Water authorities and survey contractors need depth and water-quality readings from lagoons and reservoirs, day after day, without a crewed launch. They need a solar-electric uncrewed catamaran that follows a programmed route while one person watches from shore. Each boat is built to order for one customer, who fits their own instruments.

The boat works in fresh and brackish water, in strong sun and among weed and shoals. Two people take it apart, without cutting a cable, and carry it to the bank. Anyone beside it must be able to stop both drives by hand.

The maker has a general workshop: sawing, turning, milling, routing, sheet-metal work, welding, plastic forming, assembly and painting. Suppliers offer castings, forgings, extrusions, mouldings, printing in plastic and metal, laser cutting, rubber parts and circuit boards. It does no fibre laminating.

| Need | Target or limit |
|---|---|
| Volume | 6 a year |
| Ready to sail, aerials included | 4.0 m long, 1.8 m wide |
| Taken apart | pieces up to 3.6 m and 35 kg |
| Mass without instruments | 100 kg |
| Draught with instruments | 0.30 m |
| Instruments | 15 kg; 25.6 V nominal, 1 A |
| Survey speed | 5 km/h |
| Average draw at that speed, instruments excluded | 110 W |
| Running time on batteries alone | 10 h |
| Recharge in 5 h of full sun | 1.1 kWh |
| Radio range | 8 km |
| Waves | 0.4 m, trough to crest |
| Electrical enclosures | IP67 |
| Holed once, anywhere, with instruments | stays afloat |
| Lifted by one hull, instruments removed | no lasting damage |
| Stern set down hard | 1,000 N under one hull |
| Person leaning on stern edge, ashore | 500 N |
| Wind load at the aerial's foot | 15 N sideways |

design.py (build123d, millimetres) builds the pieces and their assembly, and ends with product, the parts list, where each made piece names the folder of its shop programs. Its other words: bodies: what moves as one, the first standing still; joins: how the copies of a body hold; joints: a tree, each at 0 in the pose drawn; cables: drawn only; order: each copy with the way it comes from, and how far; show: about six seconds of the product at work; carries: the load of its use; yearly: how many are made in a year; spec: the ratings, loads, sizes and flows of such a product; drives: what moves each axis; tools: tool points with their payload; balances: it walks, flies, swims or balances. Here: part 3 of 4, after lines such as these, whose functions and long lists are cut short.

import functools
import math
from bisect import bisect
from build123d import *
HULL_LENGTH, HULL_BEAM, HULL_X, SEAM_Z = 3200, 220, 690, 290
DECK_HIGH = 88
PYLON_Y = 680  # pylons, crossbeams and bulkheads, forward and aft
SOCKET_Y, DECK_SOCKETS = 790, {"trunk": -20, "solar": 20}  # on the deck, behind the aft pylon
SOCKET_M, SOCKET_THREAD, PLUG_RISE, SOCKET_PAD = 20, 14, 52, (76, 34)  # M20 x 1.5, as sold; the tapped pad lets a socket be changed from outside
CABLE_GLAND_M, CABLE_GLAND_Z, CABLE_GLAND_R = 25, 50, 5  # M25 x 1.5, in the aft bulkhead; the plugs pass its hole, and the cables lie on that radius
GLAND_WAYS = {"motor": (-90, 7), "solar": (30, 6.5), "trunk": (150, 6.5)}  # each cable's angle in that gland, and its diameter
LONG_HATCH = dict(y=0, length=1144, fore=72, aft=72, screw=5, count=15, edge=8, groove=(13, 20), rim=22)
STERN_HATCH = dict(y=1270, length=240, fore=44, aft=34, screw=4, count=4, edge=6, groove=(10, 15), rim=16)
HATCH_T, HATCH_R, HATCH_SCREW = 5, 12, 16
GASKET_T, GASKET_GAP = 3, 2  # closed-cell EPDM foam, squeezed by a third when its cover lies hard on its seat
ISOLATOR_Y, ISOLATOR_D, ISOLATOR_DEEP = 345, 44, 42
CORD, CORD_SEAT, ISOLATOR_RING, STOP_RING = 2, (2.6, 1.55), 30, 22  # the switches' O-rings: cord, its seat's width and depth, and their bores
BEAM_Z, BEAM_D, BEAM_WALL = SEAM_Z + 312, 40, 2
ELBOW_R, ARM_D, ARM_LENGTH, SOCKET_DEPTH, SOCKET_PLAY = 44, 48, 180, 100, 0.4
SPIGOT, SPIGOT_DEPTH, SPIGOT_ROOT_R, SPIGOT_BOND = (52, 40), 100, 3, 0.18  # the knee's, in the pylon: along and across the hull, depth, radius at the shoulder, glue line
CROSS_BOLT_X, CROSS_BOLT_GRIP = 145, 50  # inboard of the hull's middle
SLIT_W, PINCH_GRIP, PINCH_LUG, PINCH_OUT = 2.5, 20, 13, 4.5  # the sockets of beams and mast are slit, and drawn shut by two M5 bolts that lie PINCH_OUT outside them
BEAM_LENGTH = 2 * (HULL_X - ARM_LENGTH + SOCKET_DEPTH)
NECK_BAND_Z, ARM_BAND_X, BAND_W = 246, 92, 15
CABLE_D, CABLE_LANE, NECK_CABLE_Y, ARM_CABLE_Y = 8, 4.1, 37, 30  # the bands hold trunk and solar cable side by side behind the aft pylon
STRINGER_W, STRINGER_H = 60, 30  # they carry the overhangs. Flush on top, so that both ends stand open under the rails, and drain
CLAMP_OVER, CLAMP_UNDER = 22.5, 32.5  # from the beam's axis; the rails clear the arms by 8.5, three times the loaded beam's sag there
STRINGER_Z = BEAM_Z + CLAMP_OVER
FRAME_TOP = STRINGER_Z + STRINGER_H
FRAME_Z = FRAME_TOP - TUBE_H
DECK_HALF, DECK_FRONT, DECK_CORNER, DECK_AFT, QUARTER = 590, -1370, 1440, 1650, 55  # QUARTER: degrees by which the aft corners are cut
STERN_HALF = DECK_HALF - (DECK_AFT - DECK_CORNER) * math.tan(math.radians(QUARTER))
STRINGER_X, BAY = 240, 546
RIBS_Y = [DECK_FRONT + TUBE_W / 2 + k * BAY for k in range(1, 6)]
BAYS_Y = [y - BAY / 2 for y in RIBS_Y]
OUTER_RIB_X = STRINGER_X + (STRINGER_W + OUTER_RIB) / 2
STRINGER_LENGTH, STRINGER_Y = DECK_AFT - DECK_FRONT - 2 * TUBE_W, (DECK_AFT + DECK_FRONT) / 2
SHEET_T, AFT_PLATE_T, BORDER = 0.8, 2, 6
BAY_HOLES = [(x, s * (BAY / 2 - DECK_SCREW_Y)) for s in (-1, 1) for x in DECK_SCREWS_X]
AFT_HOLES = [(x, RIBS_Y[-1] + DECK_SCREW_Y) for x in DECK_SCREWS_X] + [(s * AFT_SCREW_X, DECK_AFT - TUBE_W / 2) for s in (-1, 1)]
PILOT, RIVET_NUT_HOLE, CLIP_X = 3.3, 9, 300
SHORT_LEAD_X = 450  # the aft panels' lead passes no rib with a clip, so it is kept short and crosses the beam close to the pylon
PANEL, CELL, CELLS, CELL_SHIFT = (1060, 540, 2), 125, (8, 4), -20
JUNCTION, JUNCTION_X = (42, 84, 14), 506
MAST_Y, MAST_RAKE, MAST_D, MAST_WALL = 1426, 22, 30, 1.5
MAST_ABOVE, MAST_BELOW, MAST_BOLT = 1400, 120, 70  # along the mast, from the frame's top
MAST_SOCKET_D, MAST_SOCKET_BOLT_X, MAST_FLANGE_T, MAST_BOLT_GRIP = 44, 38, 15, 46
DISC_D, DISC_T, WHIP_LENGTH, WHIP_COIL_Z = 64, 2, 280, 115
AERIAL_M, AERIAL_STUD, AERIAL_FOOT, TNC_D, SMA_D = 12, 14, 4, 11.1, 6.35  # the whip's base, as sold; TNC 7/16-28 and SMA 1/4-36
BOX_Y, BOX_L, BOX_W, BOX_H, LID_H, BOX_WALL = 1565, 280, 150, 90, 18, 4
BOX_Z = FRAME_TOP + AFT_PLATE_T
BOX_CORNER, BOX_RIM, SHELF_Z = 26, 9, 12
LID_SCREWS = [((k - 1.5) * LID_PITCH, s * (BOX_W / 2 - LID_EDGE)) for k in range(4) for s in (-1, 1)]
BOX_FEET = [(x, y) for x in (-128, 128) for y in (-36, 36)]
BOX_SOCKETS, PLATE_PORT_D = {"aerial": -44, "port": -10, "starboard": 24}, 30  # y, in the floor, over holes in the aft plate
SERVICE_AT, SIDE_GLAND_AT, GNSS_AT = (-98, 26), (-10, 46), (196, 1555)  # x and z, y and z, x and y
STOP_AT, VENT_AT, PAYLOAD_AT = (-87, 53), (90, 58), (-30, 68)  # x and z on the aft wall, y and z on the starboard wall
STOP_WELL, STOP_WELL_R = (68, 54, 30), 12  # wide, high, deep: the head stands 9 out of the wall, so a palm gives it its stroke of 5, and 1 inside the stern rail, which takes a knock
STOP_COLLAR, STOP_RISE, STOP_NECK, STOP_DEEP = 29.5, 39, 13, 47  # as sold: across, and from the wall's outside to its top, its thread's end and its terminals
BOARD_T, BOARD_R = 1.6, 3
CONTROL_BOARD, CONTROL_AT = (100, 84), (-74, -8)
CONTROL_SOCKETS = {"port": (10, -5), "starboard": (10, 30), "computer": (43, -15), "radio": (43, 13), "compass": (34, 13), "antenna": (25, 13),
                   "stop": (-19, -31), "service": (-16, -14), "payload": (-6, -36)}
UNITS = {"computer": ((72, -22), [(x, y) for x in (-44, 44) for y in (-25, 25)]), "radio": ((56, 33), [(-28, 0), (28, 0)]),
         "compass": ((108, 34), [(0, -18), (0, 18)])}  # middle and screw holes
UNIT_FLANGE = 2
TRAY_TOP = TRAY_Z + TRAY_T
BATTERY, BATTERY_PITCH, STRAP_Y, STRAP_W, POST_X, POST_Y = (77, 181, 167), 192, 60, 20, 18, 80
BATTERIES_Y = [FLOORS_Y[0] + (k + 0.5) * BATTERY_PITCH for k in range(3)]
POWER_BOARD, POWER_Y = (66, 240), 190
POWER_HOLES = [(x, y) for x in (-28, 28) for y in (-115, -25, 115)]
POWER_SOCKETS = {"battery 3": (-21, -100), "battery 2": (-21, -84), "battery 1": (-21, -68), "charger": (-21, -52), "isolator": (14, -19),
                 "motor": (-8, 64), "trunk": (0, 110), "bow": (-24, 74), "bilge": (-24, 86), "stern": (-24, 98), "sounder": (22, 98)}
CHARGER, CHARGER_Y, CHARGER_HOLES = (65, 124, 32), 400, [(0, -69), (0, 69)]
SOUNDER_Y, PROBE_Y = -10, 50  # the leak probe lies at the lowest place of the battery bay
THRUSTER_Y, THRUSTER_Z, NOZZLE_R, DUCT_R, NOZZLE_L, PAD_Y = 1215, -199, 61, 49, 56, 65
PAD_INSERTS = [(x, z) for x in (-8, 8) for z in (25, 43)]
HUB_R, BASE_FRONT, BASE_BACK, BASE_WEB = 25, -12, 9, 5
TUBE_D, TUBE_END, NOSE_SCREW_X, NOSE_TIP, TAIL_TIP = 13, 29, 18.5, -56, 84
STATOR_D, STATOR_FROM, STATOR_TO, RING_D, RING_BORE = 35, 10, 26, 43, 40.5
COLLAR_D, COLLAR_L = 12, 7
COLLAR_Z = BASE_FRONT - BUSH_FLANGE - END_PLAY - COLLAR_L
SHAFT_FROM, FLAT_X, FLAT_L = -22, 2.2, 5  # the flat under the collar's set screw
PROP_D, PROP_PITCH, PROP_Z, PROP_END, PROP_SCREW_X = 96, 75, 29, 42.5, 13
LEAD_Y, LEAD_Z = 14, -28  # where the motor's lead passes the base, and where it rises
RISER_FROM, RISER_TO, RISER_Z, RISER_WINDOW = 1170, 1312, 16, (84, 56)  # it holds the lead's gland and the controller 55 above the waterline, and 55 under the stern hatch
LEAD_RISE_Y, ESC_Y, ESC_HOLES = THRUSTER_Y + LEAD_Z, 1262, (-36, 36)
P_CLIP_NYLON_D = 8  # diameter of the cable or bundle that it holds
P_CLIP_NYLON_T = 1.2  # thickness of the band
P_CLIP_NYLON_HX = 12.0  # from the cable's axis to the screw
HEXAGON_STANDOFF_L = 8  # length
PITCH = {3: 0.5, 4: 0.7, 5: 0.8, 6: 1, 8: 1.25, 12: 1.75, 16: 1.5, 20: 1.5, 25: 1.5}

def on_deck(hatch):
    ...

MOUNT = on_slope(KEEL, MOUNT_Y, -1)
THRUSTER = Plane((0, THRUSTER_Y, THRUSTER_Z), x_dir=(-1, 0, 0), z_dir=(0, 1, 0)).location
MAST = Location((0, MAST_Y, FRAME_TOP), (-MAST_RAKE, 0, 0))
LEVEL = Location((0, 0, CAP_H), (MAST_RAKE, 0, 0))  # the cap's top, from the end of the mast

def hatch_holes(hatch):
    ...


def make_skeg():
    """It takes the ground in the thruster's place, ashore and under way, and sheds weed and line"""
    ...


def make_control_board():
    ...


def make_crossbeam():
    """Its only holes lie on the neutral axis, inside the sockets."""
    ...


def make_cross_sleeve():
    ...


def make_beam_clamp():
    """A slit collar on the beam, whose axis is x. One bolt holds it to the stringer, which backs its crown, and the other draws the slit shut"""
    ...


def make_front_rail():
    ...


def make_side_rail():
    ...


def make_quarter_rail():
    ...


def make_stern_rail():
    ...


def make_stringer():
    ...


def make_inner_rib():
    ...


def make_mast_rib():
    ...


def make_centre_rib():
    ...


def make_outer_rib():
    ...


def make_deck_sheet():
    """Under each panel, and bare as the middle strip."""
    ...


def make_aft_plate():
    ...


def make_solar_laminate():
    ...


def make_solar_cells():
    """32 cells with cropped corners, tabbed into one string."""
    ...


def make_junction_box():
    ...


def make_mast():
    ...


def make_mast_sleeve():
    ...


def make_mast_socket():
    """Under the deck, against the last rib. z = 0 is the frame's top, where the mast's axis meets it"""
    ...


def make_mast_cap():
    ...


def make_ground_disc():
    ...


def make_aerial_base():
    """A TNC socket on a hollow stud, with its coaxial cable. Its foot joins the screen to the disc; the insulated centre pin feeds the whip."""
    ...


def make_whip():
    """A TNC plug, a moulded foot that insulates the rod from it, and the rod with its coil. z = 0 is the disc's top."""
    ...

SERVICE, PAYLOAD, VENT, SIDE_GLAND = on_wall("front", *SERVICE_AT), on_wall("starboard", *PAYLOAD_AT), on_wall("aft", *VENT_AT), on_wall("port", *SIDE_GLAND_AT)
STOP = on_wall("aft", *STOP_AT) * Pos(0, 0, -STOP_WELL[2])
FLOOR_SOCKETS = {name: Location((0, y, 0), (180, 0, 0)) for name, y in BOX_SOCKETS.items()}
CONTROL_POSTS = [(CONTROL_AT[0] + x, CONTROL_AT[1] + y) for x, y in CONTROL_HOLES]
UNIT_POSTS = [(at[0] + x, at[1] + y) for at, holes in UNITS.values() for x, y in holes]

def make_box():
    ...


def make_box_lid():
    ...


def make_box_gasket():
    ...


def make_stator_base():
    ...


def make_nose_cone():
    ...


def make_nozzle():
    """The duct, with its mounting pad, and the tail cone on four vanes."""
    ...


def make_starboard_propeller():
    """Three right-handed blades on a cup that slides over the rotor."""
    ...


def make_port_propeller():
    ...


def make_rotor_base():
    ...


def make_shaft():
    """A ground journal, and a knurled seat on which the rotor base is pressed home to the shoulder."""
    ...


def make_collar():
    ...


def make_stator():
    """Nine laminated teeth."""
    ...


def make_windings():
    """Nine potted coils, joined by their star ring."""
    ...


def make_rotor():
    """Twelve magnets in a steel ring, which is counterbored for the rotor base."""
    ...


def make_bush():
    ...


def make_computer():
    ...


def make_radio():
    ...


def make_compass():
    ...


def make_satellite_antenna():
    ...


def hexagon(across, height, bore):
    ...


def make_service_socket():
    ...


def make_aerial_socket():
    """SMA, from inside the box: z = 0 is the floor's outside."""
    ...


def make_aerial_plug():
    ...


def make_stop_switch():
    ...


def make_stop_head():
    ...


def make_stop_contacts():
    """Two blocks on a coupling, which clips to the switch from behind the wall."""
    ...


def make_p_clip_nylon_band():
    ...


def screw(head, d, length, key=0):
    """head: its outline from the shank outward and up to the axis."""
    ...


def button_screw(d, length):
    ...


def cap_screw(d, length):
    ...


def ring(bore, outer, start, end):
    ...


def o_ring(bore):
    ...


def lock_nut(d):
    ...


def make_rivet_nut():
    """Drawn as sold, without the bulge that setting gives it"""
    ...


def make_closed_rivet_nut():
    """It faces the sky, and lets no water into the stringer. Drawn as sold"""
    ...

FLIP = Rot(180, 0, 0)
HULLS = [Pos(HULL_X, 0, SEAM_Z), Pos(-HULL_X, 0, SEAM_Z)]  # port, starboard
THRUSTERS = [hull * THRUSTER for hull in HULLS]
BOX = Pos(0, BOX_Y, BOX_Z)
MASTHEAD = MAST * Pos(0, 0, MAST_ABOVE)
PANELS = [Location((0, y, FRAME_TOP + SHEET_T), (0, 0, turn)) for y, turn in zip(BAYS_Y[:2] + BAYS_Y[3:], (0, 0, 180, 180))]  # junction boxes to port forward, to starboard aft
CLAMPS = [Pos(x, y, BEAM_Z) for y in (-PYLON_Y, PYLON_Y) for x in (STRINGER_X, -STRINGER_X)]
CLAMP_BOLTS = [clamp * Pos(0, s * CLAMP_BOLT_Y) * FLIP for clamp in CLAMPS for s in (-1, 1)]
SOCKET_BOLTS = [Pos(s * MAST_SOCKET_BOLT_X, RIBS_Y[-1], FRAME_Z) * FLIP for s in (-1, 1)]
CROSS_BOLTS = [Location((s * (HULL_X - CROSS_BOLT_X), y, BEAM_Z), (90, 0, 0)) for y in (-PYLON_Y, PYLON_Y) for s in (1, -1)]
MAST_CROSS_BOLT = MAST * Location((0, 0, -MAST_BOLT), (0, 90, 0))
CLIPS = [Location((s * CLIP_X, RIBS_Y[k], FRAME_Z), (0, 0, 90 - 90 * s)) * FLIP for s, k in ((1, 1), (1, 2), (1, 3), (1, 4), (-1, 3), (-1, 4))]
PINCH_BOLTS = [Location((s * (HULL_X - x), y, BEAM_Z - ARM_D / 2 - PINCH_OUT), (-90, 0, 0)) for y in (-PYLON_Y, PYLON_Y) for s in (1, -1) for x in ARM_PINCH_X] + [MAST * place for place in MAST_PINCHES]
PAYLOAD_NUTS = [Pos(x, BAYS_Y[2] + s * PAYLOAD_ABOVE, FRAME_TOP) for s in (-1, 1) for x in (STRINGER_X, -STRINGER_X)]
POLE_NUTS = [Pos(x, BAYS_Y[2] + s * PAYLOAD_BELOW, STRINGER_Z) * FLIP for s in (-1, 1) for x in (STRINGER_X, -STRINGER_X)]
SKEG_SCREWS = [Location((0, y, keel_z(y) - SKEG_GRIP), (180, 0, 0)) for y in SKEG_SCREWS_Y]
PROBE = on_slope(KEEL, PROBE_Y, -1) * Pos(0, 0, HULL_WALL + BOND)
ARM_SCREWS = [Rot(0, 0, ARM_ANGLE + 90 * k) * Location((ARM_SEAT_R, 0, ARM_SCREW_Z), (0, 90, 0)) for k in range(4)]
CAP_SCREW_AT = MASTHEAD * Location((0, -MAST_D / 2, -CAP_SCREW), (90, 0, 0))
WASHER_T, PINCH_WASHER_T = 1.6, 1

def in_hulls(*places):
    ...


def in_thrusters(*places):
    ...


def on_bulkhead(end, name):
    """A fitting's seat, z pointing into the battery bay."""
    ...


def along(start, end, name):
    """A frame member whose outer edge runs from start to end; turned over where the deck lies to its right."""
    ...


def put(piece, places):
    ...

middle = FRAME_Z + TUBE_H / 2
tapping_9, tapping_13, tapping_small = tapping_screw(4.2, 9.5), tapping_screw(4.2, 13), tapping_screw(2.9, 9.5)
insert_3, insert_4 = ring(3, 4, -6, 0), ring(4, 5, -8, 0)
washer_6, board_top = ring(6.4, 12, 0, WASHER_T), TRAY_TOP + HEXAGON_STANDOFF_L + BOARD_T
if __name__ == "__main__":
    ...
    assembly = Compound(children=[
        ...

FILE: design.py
        *put(make_skeg(), HULLS),  # Skeg
        *put(washer_6, in_hulls(*SKEG_SCREWS)),  # Skeg washer
        *put(cap_screw(6, 80), in_hulls(*[place * Pos(0, 0, WASHER_T) for place in SKEG_SCREWS])),  # Skeg screw
        *put(cap_screw(3, 12), in_thrusters(*[Location((x, PAD_Y + 6, z), (-90, 0, 0)) for x, z in PAD_INSERTS])),  # Pad screw
        *put(make_nozzle(), THRUSTERS),  # Nozzle
        *put(tapping_small, in_thrusters(*ARM_SCREWS)),  # Arm screw
        *put(make_stator_base(), THRUSTERS),  # Stator base
        *put(insert_3, in_thrusters(*[Location((x, PAD_Y, z), (-90, 0, 0)) for x, z in PAD_INSERTS], *[Pos(s * NOSE_SCREW_X, 0, BASE_FRONT) * FLIP for s in (-1, 1)])),  # Thruster insert
        *put(make_nose_cone(), THRUSTERS),  # Nose cone
        *put(cap_screw(3, 12), in_thrusters(*[Pos(s * NOSE_SCREW_X, 0, BASE_FRONT - 6) * FLIP for s in (-1, 1)])),  # Nose screw
        *put(make_bush(), in_thrusters(Pos(0, 0, BASE_FRONT) * FLIP, Pos(0, 0, TUBE_END))),  # Bush
        *put(make_stator(), THRUSTERS),  # Stator
        *put(make_windings(), THRUSTERS),  # Windings
        *put(make_rotor(), THRUSTERS),  # Rotor
        *put(make_rotor_base(), THRUSTERS),  # Rotor base
        *put(make_shaft(), THRUSTERS),  # Shaft
        *put(make_collar(), in_thrusters(Pos(0, 0, COLLAR_Z))),  # Collar
        *put(screw([(1.5, 0), (0, 0)], 3, 4, 1.5), in_thrusters(Location((FLAT_X + 4, 0, COLLAR_Z + COLLAR_L / 2), (0, 90, 0)))),  # Set screw
        THRUSTERS[0] * make_port_propeller(),  # Port propeller-1
        THRUSTERS[1] * make_starboard_propeller(),  # Starboard propeller-1
        *put(button_screw(3, 8), in_thrusters(*[Pos(s * PROP_SCREW_X, 0, PROP_END) for s in (-1, 1)])),  # Propeller screw
        *put(make_crossbeam(), [Pos(0, y, BEAM_Z) for y in (-PYLON_Y, PYLON_Y)]),  # Crossbeam
        *put(cap_screw(5, 30), [place * Pos(0, 0, PINCH_GRIP / 2 + PINCH_WASHER_T) for place in PINCH_BOLTS]),  # Pinch bolt
        *put(ring(5.3, 10, 0, PINCH_WASHER_T), [place * side * Pos(0, 0, PINCH_GRIP / 2) for side in (Pos(), FLIP) for place in PINCH_BOLTS]),  # Pinch washer
        *put(lock_nut(5), [place * FLIP * Pos(0, 0, PINCH_GRIP / 2 + PINCH_WASHER_T) for place in PINCH_BOLTS]),  # Pinch nut
        *put(make_cross_sleeve(), CROSS_BOLTS),  # Cross sleeve
        *put(cap_screw(8, 65), [place * Pos(0, 0, CROSS_BOLT_GRIP / 2 + WASHER_T) for place in CROSS_BOLTS]),  # Cross bolt
        *put(ring(8.4, 16, 0, WASHER_T), [place * side * Pos(0, 0, CROSS_BOLT_GRIP / 2) for side in (Pos(), FLIP) for place in CROSS_BOLTS]),  # Cross bolt washer
        *put(lock_nut(8), [place * FLIP * Pos(0, 0, CROSS_BOLT_GRIP / 2 + WASHER_T) for place in CROSS_BOLTS]),  # Cross bolt nut
        *put(make_beam_clamp(), CLAMPS),  # Beam clamp
        *put(washer_6, [place * Pos(0, 0, CLAMP_UNDER) for place in CLAMP_BOLTS]),  # Clamp washer
        *put(cap_screw(6, 70), [place * Pos(0, 0, CLAMP_UNDER + WASHER_T) for place in CLAMP_BOLTS]),  # Clamp bolt
        *put(make_rivet_nut(), [place * Pos(0, 0, -CLAMP_OVER) for place in CLAMP_BOLTS] + SOCKET_BOLTS + POLE_NUTS),  # Rivet nut
        *put(make_closed_rivet_nut(), PAYLOAD_NUTS),  # Closed rivet nut
        along((-DECK_HALF, DECK_FRONT), (DECK_HALF, DECK_FRONT), "front rail") * make_front_rail(),  # Front rail-1
        *put(make_side_rail(), [along((s * DECK_HALF, DECK_FRONT), (s * DECK_HALF, DECK_CORNER), "side rail") for s in (1, -1)]),  # Side rail
        *put(make_quarter_rail(), [along((s * DECK_HALF, DECK_CORNER), (s * STERN_HALF, DECK_AFT), "quarter rail") for s in (1, -1)]),  # Quarter rail
        along((STERN_HALF, DECK_AFT), (-STERN_HALF, DECK_AFT), "stern rail") * make_stern_rail(),  # Stern rail-1
        *put(make_stringer(), [Location((s * STRINGER_X, STRINGER_Y, STRINGER_Z + STRINGER_H / 2), (0, 0, 90)) for s in (1, -1)]),  # Stringer
        *put(make_inner_rib(), [Pos(0, y, middle) for y in RIBS_Y[:-1]]),  # Inner rib
        Pos(0, RIBS_Y[-1], middle) * make_mast_rib(),  # Mast rib-1
        *put(make_centre_rib(), [Location((0, y, middle), (0, 0, 90)) for y in BAYS_Y]),  # Centre rib
        *put(make_outer_rib(), [Location((s * OUTER_RIB_X, y, middle), (0, 0, 90 - 90 * s)) for s in (1, -1) for y in RIBS_Y]),  # Outer rib
        *put(make_deck_sheet(), [Pos(0, y, FRAME_TOP) for y in BAYS_Y]),  # Deck sheet
        Pos(0, 0, FRAME_TOP) * make_aft_plate(),  # Aft plate-1
        *put(make_solar_laminate(), PANELS),  # Solar laminate
        *put(make_solar_cells(), [panel * Pos(CELL_SHIFT, 0, PANEL[2]) for panel in PANELS]),  # Solar cells
        *put(make_junction_box(), [panel * Pos(JUNCTION_X, 0, PANEL[2]) for panel in PANELS]),  # Junction box
        *put(tapping_13, [panel * Pos(x, y, PANEL[2]) for panel in PANELS for x, y in BAY_HOLES]),  # Panel screw
        *put(tapping_9, [Pos(x, BAYS_Y[2] + y, FRAME_TOP + SHEET_T) for x, y in BAY_HOLES] + [Pos(x, y, BOX_Z) for x, y in AFT_HOLES]),  # Sheet screw
        *put(make_p_clip_nylon_band(), CLIPS),  # Cable clip
        *put(tapping_9, [clip * Pos(P_CLIP_NYLON_HX, 0, 2 * P_CLIP_NYLON_T + 0.2) for clip in CLIPS]),  # Clip screw
        Pos(0, MAST_Y, FRAME_TOP) * make_mast_socket(),  # Mast socket-1
        *put(washer_6, [place * Pos(0, 0, MAST_FLANGE_T) for place in SOCKET_BOLTS] + [MAST_CROSS_BOLT * side * Pos(0, 0, MAST_BOLT_GRIP / 2) for side in (Pos(), FLIP)]),  # Mast washer
        *put(cap_screw(6, 30), [place * Pos(0, 0, MAST_FLANGE_T + WASHER_T) for place in SOCKET_BOLTS]),  # Socket bolt
        MAST * make_mast(),  # Mast-1
        MAST_CROSS_BOLT * make_mast_sleeve(),  # Mast sleeve-1
        MAST_CROSS_BOLT * Pos(0, 0, MAST_BOLT_GRIP / 2 + WASHER_T) * cap_screw(6, 60),  # Mast bolt-1
        MAST_CROSS_BOLT * FLIP * Pos(0, 0, MAST_BOLT_GRIP / 2 + WASHER_T) * lock_nut(6),  # Mast nut-1
        MASTHEAD * make_mast_cap(),  # Mast cap-1
        CAP_SCREW_AT * tapping_small,  # Cap screw-1
        MASTHEAD * LEVEL * ring(AERIAL_M, AERIAL_M + 1, -10, 0),  # Whip insert-1
        MASTHEAD * LEVEL * make_ground_disc(),  # Ground disc-1
        MASTHEAD * LEVEL * Pos(0, 0, DISC_T) * make_aerial_base(),  # Aerial base-1
        MASTHEAD * LEVEL * Pos(0, 0, DISC_T) * make_whip(),  # Whip-1
        Pos(*GNSS_AT, BOX_Z) * make_satellite_antenna(),  # Satellite antenna-1
        Pos(*GNSS_AT, FRAME_TOP) * FLIP * lock_nut(6),  # Antenna nut-1
        BOX * make_box(),  # Box-1
        BOX * Pos(0, 0, BOX_H - (GASKET_GAP + GASKET_T) / 2) * make_box_gasket(),  # Box gasket-1
        BOX * Pos(0, 0, BOX_H) * make_box_lid(),  # Box lid-1
        *put(insert_4, [BOX * Pos(x, y, BOX_H) for x, y in LID_SCREWS] + [BOX * Pos(x, y) * FLIP for x, y in BOX_FEET]),  # Box insert
        *put(cap_screw(4, 16), [BOX * Pos(x, y, BOX_H + 8) for x, y in LID_SCREWS]),  # Lid screw
        *put(button_screw(4, 10), [BOX * Pos(x, y, -AFT_PLATE_T) * FLIP for x, y in BOX_FEET]),  # Box screw
        *put(insert_3, [BOX * Pos(x, y, SHELF_Z) for x, y in CONTROL_POSTS + UNIT_POSTS]),  # Shelf insert
        *put(button_screw(3, 8), [BOX * Pos(x, y, SHELF_Z + t) for posts, t in ((CONTROL_POSTS, BOARD_T), (UNIT_POSTS, UNIT_FLANGE)) for x, y in posts]),  # Shelf screw
        BOX * Pos(*CONTROL_AT, SHELF_Z) * make_control_board(),  # Control board-1
        BOX * Pos(*UNITS["computer"][0], SHELF_Z) * make_computer(),  # Computer-1
        BOX * Pos(*UNITS["radio"][0], SHELF_Z) * make_radio(),  # Radio-1
        BOX * Pos(*UNITS["compass"][0], SHELF_Z) * make_compass(),  # Compass-1
        BOX * SERVICE * make_service_socket(),  # Service socket-1
        BOX * PAYLOAD * make_service_socket(),  # Payload socket-1
        BOX * FLOOR_SOCKETS["aerial"] * make_aerial_socket(),  # Aerial socket-1
        BOX * FLOOR_SOCKETS["aerial"] * hexagon(9, 2, SMA_D),  # Aerial nut-1
        BOX * FLOOR_SOCKETS["aerial"] * make_aerial_plug(),  # Aerial plug-1
        BOX * STOP * Pos(0, 0, -CORD_SEAT[1] / 2) * o_ring(STOP_RING),  # Stop seal-1
        BOX * STOP * make_stop_switch(),  # Stop switch-1
        BOX * STOP * make_stop_head(),  # Stop head-1
        BOX * STOP * make_stop_contacts(),  # Stop contacts-1
    ])


# ======== Cables

def lead(d, finish, *points):
    """A cable through corner points, bent to 3.3 diameters at each, or to the radius that stands fourth."""
    at = [Vector(*tuple(p)[:3]) for p in points]
    through = [(at[0], (at[1] - at[0]).normalized())]
    for before, corner, after, given in zip(at, at[1:], at[2:], points[1:]):
        a, b = (corner - before).normalized(), (after - corner).normalized()
        reach = (*given, 3.3 * d)[3] * math.tan(math.radians(a.get_angle(b)) / 2)
        through += [(corner - a * reach, a), (corner + b * reach, b)]
    through.append((at[-1], (at[-1] - at[-2]).normalized()))
    return {"d": d, "finish": f"{finish} rubber", "through": [["boat", [round(v, 2) for v in p], [round(v, 4) for v in way]] for p, way in through]}


def seen_from(place, *points):
    return [(*(place * Pos(*p[:3])).position, *p[3:]) for p in points]


def down_to(socket, z):
    """From the height z straight down into a socket."""
    return [(*socket[:2], z), socket]


power_socket = lambda name, dx=0: (POWER_SOCKETS[name][0] + dx, POWER_Y + POWER_SOCKETS[name][1], TRAY_TOP + HEXAGON_STANDOFF_L + BOARD_T)
control_socket = lambda name: (CONTROL_AT[0] + CONTROL_SOCKETS[name][0], CONTROL_AT[1] + CONTROL_SOCKETS[name][1], SHELF_Z + BOARD_T)


def down_pylon(side, name):
    """Under the solar deck, round the cross bolt, behind arm and neck through both bands, and into the plug on the hull."""
    x = DECK_SOCKETS[name]
    off = math.copysign(CABLE_LANE, x * side)  # the outboard cable lies uppermost on the arm
    arm = [(side * 505, PYLON_Y + 85, BEAM_Z + off), (side * 574, PYLON_Y + ARM_CABLE_Y - 1, BEAM_Z + off)]
    return arm + seen_from(HULLS[side < 0], (side * off, PYLON_Y + NECK_CABLE_Y - 2, BEAM_Z - SEAM_Z + off, ELBOW_R + off), (side * off, PYLON_Y + NECK_CABLE_Y + 0.5, NECK_BAND_Z - 21),
                           *down_to((x, SOCKET_Y, DECK_HIGH + PLUG_RISE), DECK_HIGH + PLUG_RISE + 20))


def through_bulkhead(name):
    """Forward, through that cable's hole in the gland."""
    way = on_bulkhead(1, "gland") * Rot(0, 0, GLAND_WAYS[name][0])
    return seen_from(way, (CABLE_GLAND_R, 0, -30), (CABLE_GLAND_R, 0, 50))


def side_cables(side):
    hull, name, clip_z = HULLS[side < 0], "port" if side > 0 else "starboard", FRAME_Z - P_CLIP_NYLON_D / 2 - P_CLIP_NYLON_T
    post_z, charger_z, socket_y, esc_z = TRAY_TOP + BATTERY[2] + 6, TRAY_TOP + CHARGER[2], BOX_SOCKETS[name], RISER_Z + 8
    upper_z, lower_z = (through_bulkhead(way)[0][2] for way in ("solar", "motor"))
    in_hull = lambda d, finish, *points: lead(d, finish, *seen_from(hull, *points))
    from_socket = lambda name: down_to((DECK_SOCKETS[name], SOCKET_Y, DECK_HIGH - SOCKET_THREAD), upper_z)[::-1] + through_bulkhead(name)
    first, second = (BAYS_Y[0], BAYS_Y[1]) if side > 0 else (BAYS_Y[4], BAYS_Y[3])
    plug, edge, high, low = side * (JUNCTION_X + JUNCTION[0] / 2), side * (DECK_HALF + 5), FRAME_TOP + 10, FRAME_Z - 11
    solar, trunk = down_pylon(side, "solar"), down_pylon(side, "trunk")
    if side > 0:  # the forward panels' lead: round the rail and aft through two clips
        to_beam = [(edge + 1, second + 14, high), (edge + 1, second + 90, low), (540, second + 130, low), (CLIP_X, second + 180, clip_z), (CLIP_X, PYLON_Y + 65, clip_z), (420, PYLON_Y + 65, solar[0][2])]
    else:  # the aft panels' lead: round the rail and straight over the beam
        to_beam = [(edge - 5, second - 14, high), (edge - 5, second - 50, low), (-SHORT_LEAD_X, second - 50, low),
                   (-SHORT_LEAD_X, PYLON_Y - 50, clip_z), (-SHORT_LEAD_X, PYLON_Y + 25, clip_z), (-SHORT_LEAD_X, PYLON_Y + 85, solar[0][2])]
    cables = [in_hull(4, colour, (s * POST_X, y + POST_Y, post_z), (s * POST_X, y + POST_Y, 70 - 6 * k), (s * POST_X, 62, 70 - 6 * k), *down_to(power_socket(f"battery {k}", 2.5 * s), 70 - 6 * k))
              for k, y in enumerate(BATTERIES_Y, 1) for s, colour in ((1, "red"), (-1, "black"))]
    return cables + [
        lead(6, "black", (plug, first + 14 * side, high), (edge, first + 14 * side, high), (edge, first + 67 * side, high - 20), (edge, second - 67 * side, high - 20),
             (edge, second - 14 * side, high), (plug, second - 14 * side, high)),  # panel to panel
        lead(CABLE_D, "black", (plug, second + 14 * side, high), *to_beam, *solar),  # panels to the hull's socket
        in_hull(GLAND_WAYS["solar"][1], "black", *from_socket("solar"), *down_to((DECK_SOCKETS["solar"], CHARGER_Y + 52, charger_z), upper_z)),  # on to the charger
        in_hull(6, "black", (-22, CHARGER_Y - 52, charger_z), (-22, CHARGER_Y - 52, -70), (-42, CHARGER_Y - 120, -70), (-42, POWER_Y, -70), *down_to(power_socket("charger"), -70)),
        in_hull(8, "red", (0, ISOLATOR_Y, DECK_HIGH + HATCH_T - ISOLATOR_DEEP), (0, ISOLATOR_Y, 20), (-44, ISOLATOR_Y + 50, 20), (-44, 560, 20), (-44, 560, -35),
                (-44, power_socket("isolator")[1] + 50, -35), *down_to(power_socket("isolator"), -35)),  # with a loop, so that the hatch can be laid aside
        lead(6.5, "grey", *seen_from(BOX, *down_to(control_socket(name), 54)[::-1], *down_to((0, socket_y, SOCKET_THREAD), 54))),  # control board to the box's socket
        lead(CABLE_D, "grey", *seen_from(BOX, (0, socket_y, -PLUG_RISE), (0, socket_y, -PLUG_RISE - 28), (side * 90, socket_y, -PLUG_RISE - 28)),
             (side * CLIP_X, RIBS_Y[-1] + 110, STRINGER_Z - CABLE_D), (side * CLIP_X, RIBS_Y[-1] + 50, clip_z),
             (side * CLIP_X, PYLON_Y + 115, clip_z), (side * 420, PYLON_Y + 115, trunk[0][2]), *trunk),  # trunk, with a plug at each end
        in_hull(GLAND_WAYS["trunk"][1], "grey", *from_socket("trunk"), (DECK_SOCKETS["trunk"], 570, upper_z), (DECK_SOCKETS["trunk"], 500, -10), *down_to(power_socket("trunk"), -10)),  # on to the power board
        in_hull(GLAND_WAYS["motor"][1], "black", *down_to(power_socket("motor"), -50)[::-1], (10, 300, -50), (10, 540, -50), through_bulkhead("motor")[1], (0, 1090, lower_z),
                (38, 1150, esc_z), (38, ESC_Y + 15, esc_z), (14, ESC_Y + 15, esc_z)),  # supply and throttle to the motor controller
        in_hull(6, "black", *down_to((0, ESC_Y - 24, RISER_Z + 14), RISER_Z + 44)[::-1], (0, LEAD_RISE_Y, RISER_Z + 44),
                *seen_from(THRUSTER, (0, LEAD_Y, LEAD_Z), (0, LEAD_Y, STATOR_FROM - 3))),  # three phases, down the riser to the windings
        in_hull(3, "blue", *seen_from(PROBE, (0, 0, 8), (0, 0, 25), (-50, 0, 25)), (-50, PROBE_Y, -90), (-50, 250, -90), *down_to(power_socket("bilge"), -90)),
        *[in_hull(3, "blue", *seen_from(on_bulkhead(end, "probe"), (0, 0, 18), (0, 0, 45)), (-60, end * 590, -100), (-60, power_socket(room)[1], -100), *down_to(power_socket(room), -100))
          for end, room in ((-1, "bow"), (1, "stern"))],
    ]


def other_cables():
    in_box = lambda d, finish, *points: lead(d, finish, *seen_from(BOX, *points))
    unit = lambda name, dx, high: (UNITS[name][0][0] + dx, UNITS[name][0][1], SHELF_Z + high)
    link = lambda name, dx, high, z: in_box(4, "grey", *down_to(unit(name, dx, high), z)[::-1], *down_to(control_socket(name), z))
    y, (gy, gz), (sx, sz), (ex, ez), (py, pz) = BOX_SOCKETS["aerial"], SIDE_GLAND_AT, SERVICE_AT, STOP_AT, PAYLOAD_AT
    foot = seen_from(MAST, (0, 4.5, MAST_ABOVE - 60), (0, 8.5, 60 - MAST_BOLT), (0, 8.5, -MAST_BOLT - 15), (0, 2, 5 - MAST_BELOW), (0, 2, -MAST_BELOW - 40))
    contacts = BOX_W / 2 - STOP_WELL[2] - STOP_DEEP
    return [
        lead(4.5, "black", *seen_from(HULLS[0], (22, SOUNDER_Y, -178), (50, SOUNDER_Y, -178), (50, SOUNDER_Y, -80), (50, 240, -80), *down_to(power_socket("sounder"), -80))),
        link("computer", -33, 26, 62), link("radio", -12, 16, 72), link("compass", 0, 14, 79),
        in_box(4.5, "grey", (GNSS_AT[0], gy, 18), (GNSS_AT[0], gy, gz), (112, gy, gz), (112, gy, 86), *down_to(control_socket("antenna"), 86)),
        in_box(4, "red", (ex + 5, contacts, ez - 11), (ex + 5, contacts - 20, ez - 11), *down_to(control_socket("stop"), ez - 11)),
        in_box(4, "grey", (sx, 13 - BOX_W / 2, sz), (sx, 27 - BOX_W / 2, sz), (sx, 27 - BOX_W / 2, 56), *down_to(control_socket("service"), 56)),
        in_box(4, "grey", (13 - BOX_L / 2, py, pz), (30 - BOX_L / 2, py, pz), *down_to(control_socket("payload"), pz)),
        lead(5, "black", *seen_from(MASTHEAD * LEVEL, (0, 0, DISC_T), (0, 0, -AERIAL_STUD - 2)), *foot, *down_to((0, BOX_Y + y, BOX_Z - 22), foot[-1][2])),  # aerial, to its plug under the box
        in_box(3, "black", *down_to((0, y, BOX_WALL + 9), 69)[::-1], *down_to(unit("radio", 12, 16), 69)),  # on to the radio
    ]


# ======== Joins and order of assembly

def copies(name, first, last=None):
    return [f"{name}-{k}" for k in range(first, (last or first) + 1)]


def of(hull, name, count=1):
    """The copies in the port (0) or the starboard (1) hull."""
    return copies(name, hull * count + 1, (hull + 1) * count)


def joined(how, some, others):
    return [[a, b, how] for a in some for b in others]


def step(names, way=None, travel=None, **more):
    return {"put": names, **({"from": [round(v, 5) for v in way], "travel": travel} if way else {}), **more}


def group(name, way, travel, *steps):
    """Built aside, and then brought in."""
    return [{"group": name, "steps": list(steps)}, step([f"@{name}"], way, travel)]


def way_of(place, sign=1):
    return tuple(Plane(place).z_dir * sign)


ABOVE, BELOW, AHEAD, ASTERN, PORT, STARBOARD = (0, 0, 1), (0, 0, -1), (0, -1, 0), (0, 1, 0), (1, 0, 0), (-1, 0, 0)
PYLONS = [["Pylon-1", "Mirrored pylon-1"], ["Mirrored pylon-2", "Pylon-2"]]  # forward and aft, on each hull
PROPELLERS, BEAMS = ["Port propeller-1", "Starboard propeller-1"], copies("Crossbeam", 1, 2)
LONG_SCREWS, STERN_SCREWS = len(hatch_holes(LONG_HATCH)), len(hatch_holes(STERN_HATCH))


def hull_joins(h):
    n = functools.partial(of, h)
    battens = [n(f"{name} batten", 2) for name in ("Bow", "Middle", "Stern")]
    bulkheads = n("Forward bulkhead") + n("Aft bulkhead")
    return [
        *joined("glue", n("Hull shell"), n("Foredeck") + n("Main deck") + sum(battens, []) + bulkheads + n("Forward floor") + n("Middle floor") + n("Aft floor") + n("Backing plate") + n("Leak probe")),
        *joined("glue", n("Foredeck"), battens[0] + bulkheads[:1] + n("Main deck") + PYLONS[h][:1]),
        *joined("glue", n("Main deck"), battens[1] + battens[2] + bulkheads + n("Long nut frame") + n("Stern nut frame") + n("Socket pad") + PYLONS[h]),
        *joined("press", n("Long nut frame"), n("Long hatch insert", LONG_SCREWS)), *joined("press", n("Stern nut frame"), n("Stern hatch insert", STERN_SCREWS)),  # melted in
        *[[knee, pylon, "glue"] for knee, pylon in zip(n("Knee", 2), PYLONS[h])],  # toughened epoxy, on the etched spigot and the primed well
        *[[knee, beam, "clamp"] for knee, beam in zip(n("Knee", 2), BEAMS)],  # with jointing compound in the bore
        *[[block, bulkhead, "glue"] for block, bulkhead in zip(n("Buoyancy block", 2), bulkheads)],
        *[[block, bulkheads[k // 2], "glue"] for k, block in enumerate(n("Side block", 4))], *joined("glue", n("Side block", 4), n("Long nut frame")),
        *joined("tie", n("Neck band"), PYLONS[h][1:]), *joined("tie", n("Arm band"), n("Knee", 2)[1:]),
        *[[strap, n("Battery", 3)[k // 2], "tie"] for k, strap in enumerate(n("Battery strap", 6))], *joined("tie", n("Battery strap", 6), n("Battery tray")),  # closed by hook and loop
        *joined("press", n("Nozzle"), n("Thruster insert", 6)[:4]), *joined("press", n("Stator base"), n("Thruster insert", 6)[4:] + n("Bush", 2)),  # the inserts are melted in
        *joined("glue", n("Stator base"), n("Stator")), *joined("glue", n("Rotor base"), n("Rotor")),
        *joined("press", n("Rotor base"), n("Shaft")),  # on the knurl
    ]

def hull_steps(h):
    n, side = functools.partial(of, h), ("port", "starboard")[h]
    stern_deck = way_of(on_deck(STERN_HATCH))
    inserts, posts = n("Thruster insert", 6), len(POWER_HOLES)
    standoff_screws = n("Standoff screw", 2 * posts)
    fittings = lambda k: [n("Drain plug", 2)[k], n("Bulkhead probe", 2)[k], f"Vent-{4 + 2 * h + k}"]
    return [
        step(n("Hull shell")),
        *group(f"{side} forward bulkhead", ABOVE, 220, step(n("Forward bulkhead")), step(fittings(0), ASTERN, 30)),
        *group(f"{side} aft bulkhead", ABOVE, 220, step(n("Aft bulkhead")), step(fittings(1) + n("Cable gland"), AHEAD, 30)),
        step(n("Forward floor") + n("Middle floor") + n("Aft floor"), ABOVE, 220),
        step(n("Leak probe") + n("Backing plate") + ["Sounder-1"] * (h == 0), ABOVE, 220),
        step(n("Bow batten", 2) + n("Middle batten", 2) + n("Stern batten", 2), ABOVE, 40),
        step(n("Buoyancy block", 2), ABOVE, 150),
        *group(f"{side} tray", ABOVE, 250, step(n("Battery tray")), step(n("Standoff", posts) + n("Charger"), ABOVE, 40), step(standoff_screws[:posts], BELOW, 20),
               step(n("Power board"), ABOVE, 40), step(standoff_screws[posts:] + n("Charger screw", 2), ABOVE, 40)),
        step(n("Tray screw", 6), ABOVE, 200), step(n("Side block", 4)[:2], ABOVE, 170), step(n("Side block", 4)[2:], ABOVE, 170),
        *group(f"{side} deck", ABOVE, 120, step(n("Main deck")),
               *group(f"{side} long frame", BELOW, 100, step(n("Long nut frame")), step(n("Long hatch insert", LONG_SCREWS), ABOVE, 15)),
               *group(f"{side} stern frame", BELOW, 100, step(n("Stern nut frame")), step(n("Stern hatch insert", STERN_SCREWS), stern_deck, 15)),
               step(n("Socket pad"), BELOW, 100), step(n("Trunk socket") + n("Solar socket"), ABOVE, 20),
               step(n("Foredeck"), AHEAD, 30), step(PYLONS[h], ABOVE, 80), step(n("Pylon screw", 8), BELOW, 100), step(n("Knee", 2), ABOVE, SPIGOT_DEPTH + 10)),
        *group(f"{side} thruster", way_of(MOUNT, -1), 60,
               step(n("Stator base")), step(inserts[4:] + n("Bush", 2)[:1], AHEAD, 20), step(n("Bush", 2)[1:], ASTERN, 20),
               step(n("Stator") + n("Windings") + n("Rotor"), ASTERN, 40),
               *group(f"{side} spindle", ASTERN, 70, step(n("Rotor base")), step(n("Shaft"), AHEAD, 20)),
               step(n("Collar"), AHEAD, 20), step(n("Set screw"), STARBOARD, 10), step([PROPELLERS[h]], ASTERN, 50), step(n("Propeller screw", 2), ASTERN, 20),
               step(n("Nose cone"), AHEAD, 30), step(n("Nose screw", 2), AHEAD, 50),
               *group(f"{side} nozzle", ASTERN, 70, step(n("Nozzle")), step(inserts[:4], ABOVE, 20)),
               *[step([screw], way_of(THRUSTER * place), 20) for screw, place in zip(n("Arm screw", 4), ARM_SCREWS)],
               step(n("Thruster bracket"), ABOVE, 30), step(n("Pad screw", 4), ABOVE, 40)),
        step(n("Keel screw", 2), way_of(MOUNT, -1), 40),
        step(n("Gland") + n("Motor controller"), ABOVE, 80), step(n("Controller screw", 2), ABOVE, 80),  # through the stern hatch
        step(n("Skeg"), BELOW, 200), step(n("Skeg washer", 3), BELOW, 150), step(n("Skeg screw", 3), BELOW, 220),
        step(n("Battery", 3), ABOVE, 250), step(n("Battery strap", 6), in_place="tied"),
        step(n("Long gasket") + n("Stern gasket"), ABOVE, 20),
        *group(f"{side} hatch", ABOVE, 60, step(n("Long hatch")), step(n("Isolator seal"), ABOVE, 20),
               step(n("Isolator") + copies("Vent", 2 + h), ABOVE, 50), step(n("Switch nut") + copies("Gland nut", 5 + h), BELOW, 50)),
        step(n("Stern hatch"), ABOVE, 20), step(n("Long hatch screw", LONG_SCREWS), ABOVE, 25), step(n("Stern hatch screw", STERN_SCREWS), stern_deck, 25),
    ]


def pinch_steps(first, last, way):
    """The bolts come from that way, and their nuts from the other."""
    back, count = tuple(-v for v in way), len(PINCH_BOLTS)
    return [step(copies("Pinch washer", first, last), way, 20), step(copies("Pinch bolt", first, last), way, 40),
            step(copies("Pinch washer", first + count, last + count), back, 20), step(copies("Pinch nut", first, last), back, 20)]


CROSS_MEMBERS = ["Front rail-1", *copies("Inner rib", 1, 4), "Mast rib-1"]
DECK_JOINS = [
    *joined("weld", ["Front rail-1"], copies("Side rail", 1, 2) + copies("Stringer", 1, 2)), *joined("weld", ["Stern rail-1"], copies("Quarter rail", 1, 2) + copies("Stringer", 1, 2)),  # TIG
    *joined("weld", CROSS_MEMBERS[1:], copies("Stringer", 1, 2)),
    *[[f"Centre rib-{k + 1}", end, "weld"] for k in range(5) for end in CROSS_MEMBERS[k:k + 2]],
    *[join for h in (0, 1) for join in joined("weld", of(h, "Outer rib", 5), of(h, "Stringer") + of(h, "Side rail")) + joined("weld", of(h, "Side rail"), of(h, "Quarter rail"))],
    *[[f"Rivet nut-{k + 1}", f"Stringer-{k // 2 % 2 + 1}", "crimp"] for k in range(8)], *joined("crimp", copies("Rivet nut", 9, 10), ["Mast rib-1"]),
    *[[nut, f"Stringer-{k % 2 + 1}", "crimp"] for k, nut in enumerate(copies("Rivet nut", 11, 14) + copies("Closed rivet nut", 1, 4))],
    *joined("clamp", copies("Beam clamp", 1, 2), BEAMS[:1]), *joined("clamp", copies("Beam clamp", 3, 4), BEAMS[1:]), ["Mast socket-1", "Mast-1", "clamp"],
    *[[f"{name}-{k}", f"Solar laminate-{k}", "glue"] for name in ("Solar cells", "Junction box") for k in range(1, 5)],  # the panel's maker laminates the cells in
    *joined("press", ["Box-1"], copies("Box insert", 1, 12) + copies("Shelf insert", 1, 12)), ["Mast cap-1", "Whip insert-1", "press"],  # melted in
]
FRAME_STEPS = [
    step(["Stringer-1"]), step(CROSS_MEMBERS[1:], STARBOARD, 30), step(["Stringer-2"], STARBOARD, 30), step(copies("Centre rib", 1, 5) + copies("Outer rib", 1, 10), ABOVE, 30),
    step(copies("Side rail", 1, 2), ABOVE, 30), step(["Front rail-1", "Stern rail-1"], ABOVE, 30), step(copies("Quarter rail", 1, 2), ABOVE, 30),
    step(copies("Rivet nut", 1, 14) + copies("Cable clip", 1, 6), BELOW, 30), step(copies("Clip screw", 1, 6), BELOW, 20), step(copies("Closed rivet nut", 1, 4), ABOVE, 30),
    step(["Mast socket-1"], BELOW, 40), step(copies("Mast washer", 1, 2), BELOW, 20), step(copies("Socket bolt", 1, 2), BELOW, 40),
    step(copies("Deck sheet", 1, 5) + ["Aft plate-1"], ABOVE, 20), step(copies("Sheet screw", 1, 11), ABOVE, 20),
    *[step([f"{name}-{k}" for name in ("Solar laminate", "Solar cells", "Junction box")], ABOVE, 30) for k in range(1, 5)], step(copies("Panel screw", 1, 24), ABOVE, 20),
    step(["Satellite antenna-1"], ABOVE, 20), step(["Antenna nut-1"], BELOW, 30),
]
BOX_STEPS = [
    step(["Box-1"]), step(copies("Shelf insert", 1, 12) + copies("Box insert", 1, 8), ABOVE, 100), step(copies("Box insert", 9, 12) + copies("Trunk socket", 3, 4), BELOW, 20),
    step(copies("Socket nut", 1, 2) + ["Aerial socket-1"], ABOVE, 100), step(["Aerial nut-1"], BELOW, 20),
    *[one for k, (name, way, back) in enumerate((("Gland-3", PORT, STARBOARD), ("Service socket-1", AHEAD, ASTERN), ("Payload socket-1", STARBOARD, PORT), ("Vent-1", ASTERN, AHEAD)), 1)
      for one in (step([name], way, 20), step(copies("Gland nut", k), back, 20))],
    step(["Control board-1", "Computer-1", "Radio-1", "Compass-1"], ABOVE, 100), step(copies("Shelf screw", 1, 12), ABOVE, 100),
    step(["Stop seal-1"], ASTERN, 50), step(["Stop switch-1", "Stop head-1"], ASTERN, 60), step(["Switch nut-3"], AHEAD, 20), step(["Stop contacts-1"], AHEAD, 20),
    step(["Box gasket-1"], ABOVE, 20), step(["Box lid-1"], ABOVE, 20), step(copies("Lid screw", 1, 8), ABOVE, 30),
]
ORDER = [
    *hull_steps(0), step(BEAMS, STARBOARD, 120),
    step(["Beam clamp-1", "Beam clamp-3"], STARBOARD, BEAM_LENGTH), step(["Beam clamp-2", "Beam clamp-4"], STARBOARD, BEAM_LENGTH / 2), *group("starboard hull", STARBOARD, 120, *hull_steps(1)),
    step(copies("Cross sleeve", 1, 4), AHEAD, 60), *pinch_steps(1, 8, ASTERN),
    step(copies("Cross bolt washer", 1, 4), AHEAD, 20), step(copies("Cross bolt", 1, 4), AHEAD, 80), step(copies("Cross bolt washer", 5, 8), ASTERN, 20), step(copies("Cross bolt nut", 1, 4), ASTERN, 20),
    *group("solar deck", ABOVE, 200, *FRAME_STEPS), step(copies("Clamp washer", 1, 8), BELOW, 20), step(copies("Clamp bolt", 1, 8), BELOW, 100),
    *group("box", ABOVE, 50, *BOX_STEPS), step(copies("Box screw", 1, 4), BELOW, 40),
    *group("mast", way_of(MAST), 150, step(["Mast-1"]),  # the base is screwed in while its cable hangs free, and the cable then goes down the mast
           *group("masthead", way_of(MAST), 50, step(["Mast cap-1"]), step(["Whip insert-1"], ABOVE, 20), step(["Ground disc-1"], ABOVE, 20), step(["Aerial base-1"], ABOVE, 30)),
           step(["Cap screw-1"], way_of(CAP_SCREW_AT), 20), step(["Whip-1"], ABOVE, 30)),
    step(["Mast sleeve-1"], PORT, 60), *pinch_steps(9, 10, PORT),
    step(["Mast washer-3"], PORT, 20), step(["Mast bolt-1"], PORT, 80), step(["Mast washer-4"], STARBOARD, 20), step(["Mast nut-1"], STARBOARD, 20),
    step(copies("Trunk plug", 3, 4) + ["Aerial plug-1"], BELOW, 30), step(copies("Trunk plug", 1, 2) + copies("Solar plug", 1, 2), ABOVE, 30),
    step(copies("Neck band", 1, 2) + copies("Arm band", 1, 2), in_place="tied"),
]

# ======== Product

YELLOW, WHITE, BLACK, STEEL = "#e3dc14 paint", "#f0f0f2 paint", "#202024 paint", "stainless steel"
ALUMINIUM, TUBE, SHEET = "aluminium 6061-T6", "aluminium 6063-T6", "aluminium 5052-H32"
thread = lambda male, d, start, end, at=(0, 0), pitch=None: {"male": male, "d": d, "pitch": pitch or PITCH[d], "from": [*at, start], "to": [*at, end]}
MADE = [
    ("ASA", YELLOW, ["Hull shell", "Foredeck", "Main deck"]),
    ("ASA", "#d8d8d0 plastic", ["Bow batten", "Middle batten", "Stern batten", "Forward bulkhead", "Aft bulkhead", "Forward floor", "Middle floor", "Aft floor",
                                "Long nut frame", "Stern nut frame", "Socket pad", "Backing plate"]),
    ("ASA", "#66625f plastic", ["Long hatch", "Stern hatch"]),
    ("ASA", "#2a2a2e plastic", ["Skeg"]),
    ("foam", "#8fb4d8 foam", ["Buoyancy block", "Side block"]),  # closed-cell polyethylene, 30 g a litre
    ("foam", "black foam", ["Long gasket", "Stern gasket", "Box gasket"]),  # closed-cell EPDM
    (SHEET, "anodised aluminium", ["Battery tray"]),
    (SHEET, WHITE, ["Deck sheet", "Aft plate"]),
    (SHEET, BLACK, ["Ground disc"]),
    (ALUMINIUM, YELLOW, ["Crossbeam"]),
    (ALUMINIUM, "#46444a paint", ["Mast"]),
    (ALUMINIUM, BLACK, ["Stringer", "Front rail", "Inner rib", "Mast rib", "Outer rib"]),
    (TUBE, BLACK, ["Side rail", "Quarter rail", "Stern rail", "Centre rib"]),
    ("acetal (POM)", "black plastic", ["Beam clamp"]),
    ("PA12", YELLOW, ["Pylon", "Mirrored pylon"]),
    ("PA12", "#dcdad4 paint", ["Box", "Box lid"]),
    ("PA12", "#2a2a2e plastic", ["Mast socket", "Mast cap", "Thruster bracket", "Nozzle", "Stator base", "Nose cone", "Port propeller", "Starboard propeller"]),
    ("stainless steel 316", STEEL, ["Shaft", "Rotor base", "Collar", "Cross sleeve", "Mast sleeve"]),
    ("FR4", "green", ["Power board", "Control board"]),
    ("aluminium A356", YELLOW, ["Knee"]),
]
STANDARD = {  # screws are A4, with jointing compound in aluminium; those of thrusters, clamps and mast socket take threadlocker, those of keel and skeg sealant; O-rings are EPDM
    "ISO7380 M5x16": ["Long hatch screw"], "ISO7380 M4x16": ["Stern hatch screw"], "ISO7380 M4x10": ["Box screw"], "ISO7380 M3x5": ["Standoff screw"],
    "ISO7380 M3x8": ["Propeller screw", "Shelf screw"], "ISO7380 M3x10": ["Controller screw"], "ISO10642 M5x30": ["Keel screw"], "ISO4026 M3x4": ["Set screw"],
    "ISO4762 M3x12": ["Pad screw", "Nose screw"], "ISO4762 M4x16": ["Lid screw"], "ISO4762 M5x30": ["Pinch bolt"], "ISO4762 M6x30": ["Socket bolt"], "ISO4762 M6x60": ["Mast bolt"],
    "ISO4762 M6x70": ["Clamp bolt"], "ISO4762 M6x80": ["Skeg screw"], "ISO4762 M8x65": ["Cross bolt"],
    "ISO7040 M5": ["Pinch nut"], "ISO7040 M6": ["Mast nut", "Antenna nut"], "ISO7040 M8": ["Cross bolt nut"],
    "ISO7089 M5": ["Pinch washer"], "ISO7089 M6": ["Clamp washer", "Mast washer", "Skeg washer"], "ISO7089 M8": ["Cross bolt washer"],
    "TAPPING 2.9x9.5": ["Arm screw", "Cap screw"], "TAPPING 4.2x9.5": ["Charger screw", "Sheet screw", "Clip screw"], "TAPPING 4.2x13": ["Tray screw", "Panel screw"], "TAPPING 4.8x19": ["Pylon screw"],
    "INSERT M3x6": ["Thruster insert", "Shelf insert"], "INSERT M4x8": ["Box insert", "Stern hatch insert"], "INSERT M5x8": ["Long hatch insert"], "INSERT M12x10": ["Whip insert"],
    f"ORING {ISOLATOR_RING}x{CORD}": ["Isolator seal"], f"ORING {STOP_RING}x{CORD}": ["Stop seal"],
}
PANEL_NAME = "flexible solar panel 100 W, 17.7 V, 32 cells, with bypass diodes"
MOTOR_NAME = "frameless brushless outrunner motor 35 x 16, 24 V, 150 KV, 0.3 N m, N42SH magnets, potted for flooded running"
STOP_NAME = "emergency stop button 22 mm, 30 mm head, twist release, 2 NC, IP67"
CONNECTORS = {"Trunk": "12 poles, 3 A", "Solar": "2 poles, 15 A"}  # keyed differently
BOUGHT = {  # what it is, material, finish, grams, threads
    "Solar laminate": (PANEL_NAME, "PET", "#eeeef2 plastic", 1300), "Solar cells": (PANEL_NAME, "silicon", "#3c4660 plastic", 480), "Junction box": (PANEL_NAME, "PC", "black plastic", 70),
    "Stator": (MOTOR_NAME, "laminated silicon steel", "steel", 54), "Windings": (MOTOR_NAME, "copper, potted", "copper", 32), "Rotor": (MOTOR_NAME, "steel ring with neodymium magnets", "nickel", 58),
    "Bush": ("flanged plain bush 5 x 7 x 5, flange 11, acetal with PTFE, for running under water", "acetal (POM)", "#c8b040 plastic", 0.2),
    "Battery": ("LiFePO4 battery 25.6 V 10 Ah 256 Wh, with protection circuit, thermistor and lifting loop", "ABS", "#2c5aa0 plastic", 2500),
    "Battery strap": ("hook-and-loop cinch strap 20 x 600", "fabric", "black fabric", 12),
    "Charger": ("MPPT solar charge controller, 50 V in, 28.4 V 8 A out, 200 W", "aluminium", "#3a78c0 paint", 300),
    "Motor controller": ("sensorless brushless speed controller, reversible, 24 V 20 A, potted", "aluminium", "#b03028 paint", 45),
    "Computer": ("fanless navigation computer 5 V 5 W", "aluminium", "#303034 paint", 190),
    "Radio": ("UHF radio modem 5 V, 1 W, 10 km", "aluminium", "aluminium", 55),
    "Compass": ("compass and inertial unit 5 V, with three accelerometers and three gyroscopes", "ABS", "#d87818 plastic", 18),
    "Sounder": ("in-hull echo sounder 235 kHz, 24 V 1 W, 0.5 to 100 m", "PU", "black plastic", 110),
    "Leak probe": ("bilge water probe, two electrodes", "PVC", "blue plastic", 6),
    "Bulkhead probe": ("screw-in water probe M16 x 1.5, two electrodes, with sealing ring and lead, IP68", "PVC", "blue plastic", 12, thread(True, 16, 0, -11)),
    "Drain plug": ("winged drain plug M16 x 1.5, nylon, with sealing ring", "PA6", "black plastic", 5, thread(True, 16, 0, -11)),
    "Satellite antenna": ("GNSS receiver with antenna 5 V, stud M6", "ASA", "#b8b8bc plastic", 35, thread(True, 6, 0, -12)),
    "Whip": ("UHF whip antenna 280 mm, insulated foot, TNC plug", "stainless steel 316", "#38383c paint", 35, thread(False, TNC_D, AERIAL_FOOT + 1, AERIAL_FOOT + 10, pitch=0.9)),
    "Aerial base": ("antenna base, TNC socket on a hollow stud M12, with 2 m of RG58 coaxial cable, IP67", "stainless steel 316", STEEL, 22,
                    thread(True, AERIAL_M, 0, -AERIAL_STUD), thread(True, TNC_D, AERIAL_FOOT, AERIAL_FOOT + 10, pitch=0.9)),
    "Aerial plug": ("SMA cable plug for RG58, sealed", "stainless steel 316", STEEL, 4, thread(False, SMA_D, 3, 8, pitch=0.7)),
    "Aerial socket": ("SMA bulkhead socket with sealing ring and pigtail, IP67", "stainless steel 316", STEEL, 5, thread(True, SMA_D, -BOX_WALL, 8, pitch=0.7)),
    "Aerial nut": ("panel nut 1/4-36, stainless", "stainless steel 316", STEEL, 0.6, thread(False, SMA_D, 0, 2, pitch=0.7)),
    **{f"{name} socket": (f"circular panel socket, {poles}, front mount M20 x 1.5, with sealing ring and pigtail, IP68", "PA6", "black plastic", 22,
                          thread(True, SOCKET_M, 0, -SOCKET_THREAD), thread(True, 18, 3, 13, pitch=1)) for name, poles in CONNECTORS.items()},
    **{f"{name} plug": (f"circular cable plug, {poles}, screw ring, IP68", "PA6", "black plastic", 24, thread(False, 18, 4, 13, pitch=1)) for name, poles in CONNECTORS.items()},
    "Socket nut": ("locknut M20 x 1.5, nylon", "PA6", "black plastic", 2, thread(False, SOCKET_M, 0, 6)),
    "Isolator": ("rotary battery isolator switch 32 A, 22 mm hole, IP67", "PA6", "white plastic", 60, thread(True, 22, 0, -17, pitch=1.5)),
    "Stop switch": (STOP_NAME, "PA6", "yellow plastic", 14, thread(True, 22, 0, -STOP_NECK, pitch=1.5)), "Stop contacts": (STOP_NAME, "PA6", "grey plastic", 28),
    "Stop head": (STOP_NAME, "PA6", "red plastic", 9),
    "Switch nut": ("panel nut M22 x 1.5, nylon", "PA6", "black plastic", 2, thread(False, 22, 0, 6, pitch=1.5)),
    "Gland": ("split cable gland M16 x 1.5 for leads with plugs, long thread, cable 4.5 to 8.5 mm, nylon, IP68, with sealing ring", "PA6", "#e4e4e0 plastic", 7, thread(True, 16, 0, -11)),
    "Cable gland": ("split cable gland M25 x 1.5 for leads with plugs, insert for three cables of 6 to 7 mm, nylon, IP68, with sealing ring", "PA6", "#e4e4e0 plastic", 20,
                    thread(True, CABLE_GLAND_M, 0, -11)),
    "Gland nut": ("locknut M16 x 1.5, nylon", "PA6", "#e4e4e0 plastic", 1.3, thread(False, 16, 0, 5)),
    "Service socket": ("circular connector M12 A, 4 pins, front mount M16, with cap, IP67", "PA6", "black plastic", 14, thread(True, 16, 0, -13)),
    "Payload socket": ("circular connector M12 A, 5 pins, front mount M16, with cap, IP67", "PA6", "black plastic", 14, thread(True, 16, 0, -13)),
    "Vent": ("membrane vent plug M16 x 1.5, with sealing ring, IP68", "PA6", "grey plastic", 4, thread(True, 16, 0, -11)),
    "Rivet nut": ("blind rivet nut M6, flat head, sheet 0.5-3, stainless", "stainless steel 316", STEEL, 4.3, thread(False, 6, -7.5, -14)),
    "Closed rivet nut": ("closed-end blind rivet nut M6, flat head with seal, sheet 0.5-3, stainless", "stainless steel 316", STEEL, 7, thread(False, 6, -7.5, -20)),
    "Standoff": ("hexagon standoff M3 x 8, female-female, 5.5 across flats, brass", "brass", "brass", 1.41, thread(False, 3, 0, 4), thread(False, 3, 8, 4)),
    "Cable clip": ("nylon P-clip 8 mm, 10 wide, M4, black", "PA6", "black plastic", 0.75),
    "Neck band": ("hook-and-loop cable strap 15 x 250", "fabric", "black fabric", 3), "Arm band": ("hook-and-loop cable strap 15 x 220", "fabric", "black fabric", 3),
}

product = {
    "name": "Solar catamaran survey drone",
    "yearly": 6,
    "pieces": {
        **{name: {"folder": name.lower().replace(" ", "_"), "material": material, "finish": finish} for material, finish, names in MADE for name in names},
        **{name: {"bought": size, "finish": {"INSERT": "brass", "ORING": "black rubber"}.get(size.split()[0], STEEL)} for size, names in STANDARD.items() for name in names},
        **{name: {"bought": what, "material": material, "finish": finish, "grams": grams, **({"threads": threads} if threads else {})} for name, (what, material, finish, grams, *threads) in BOUGHT.items()},
    },
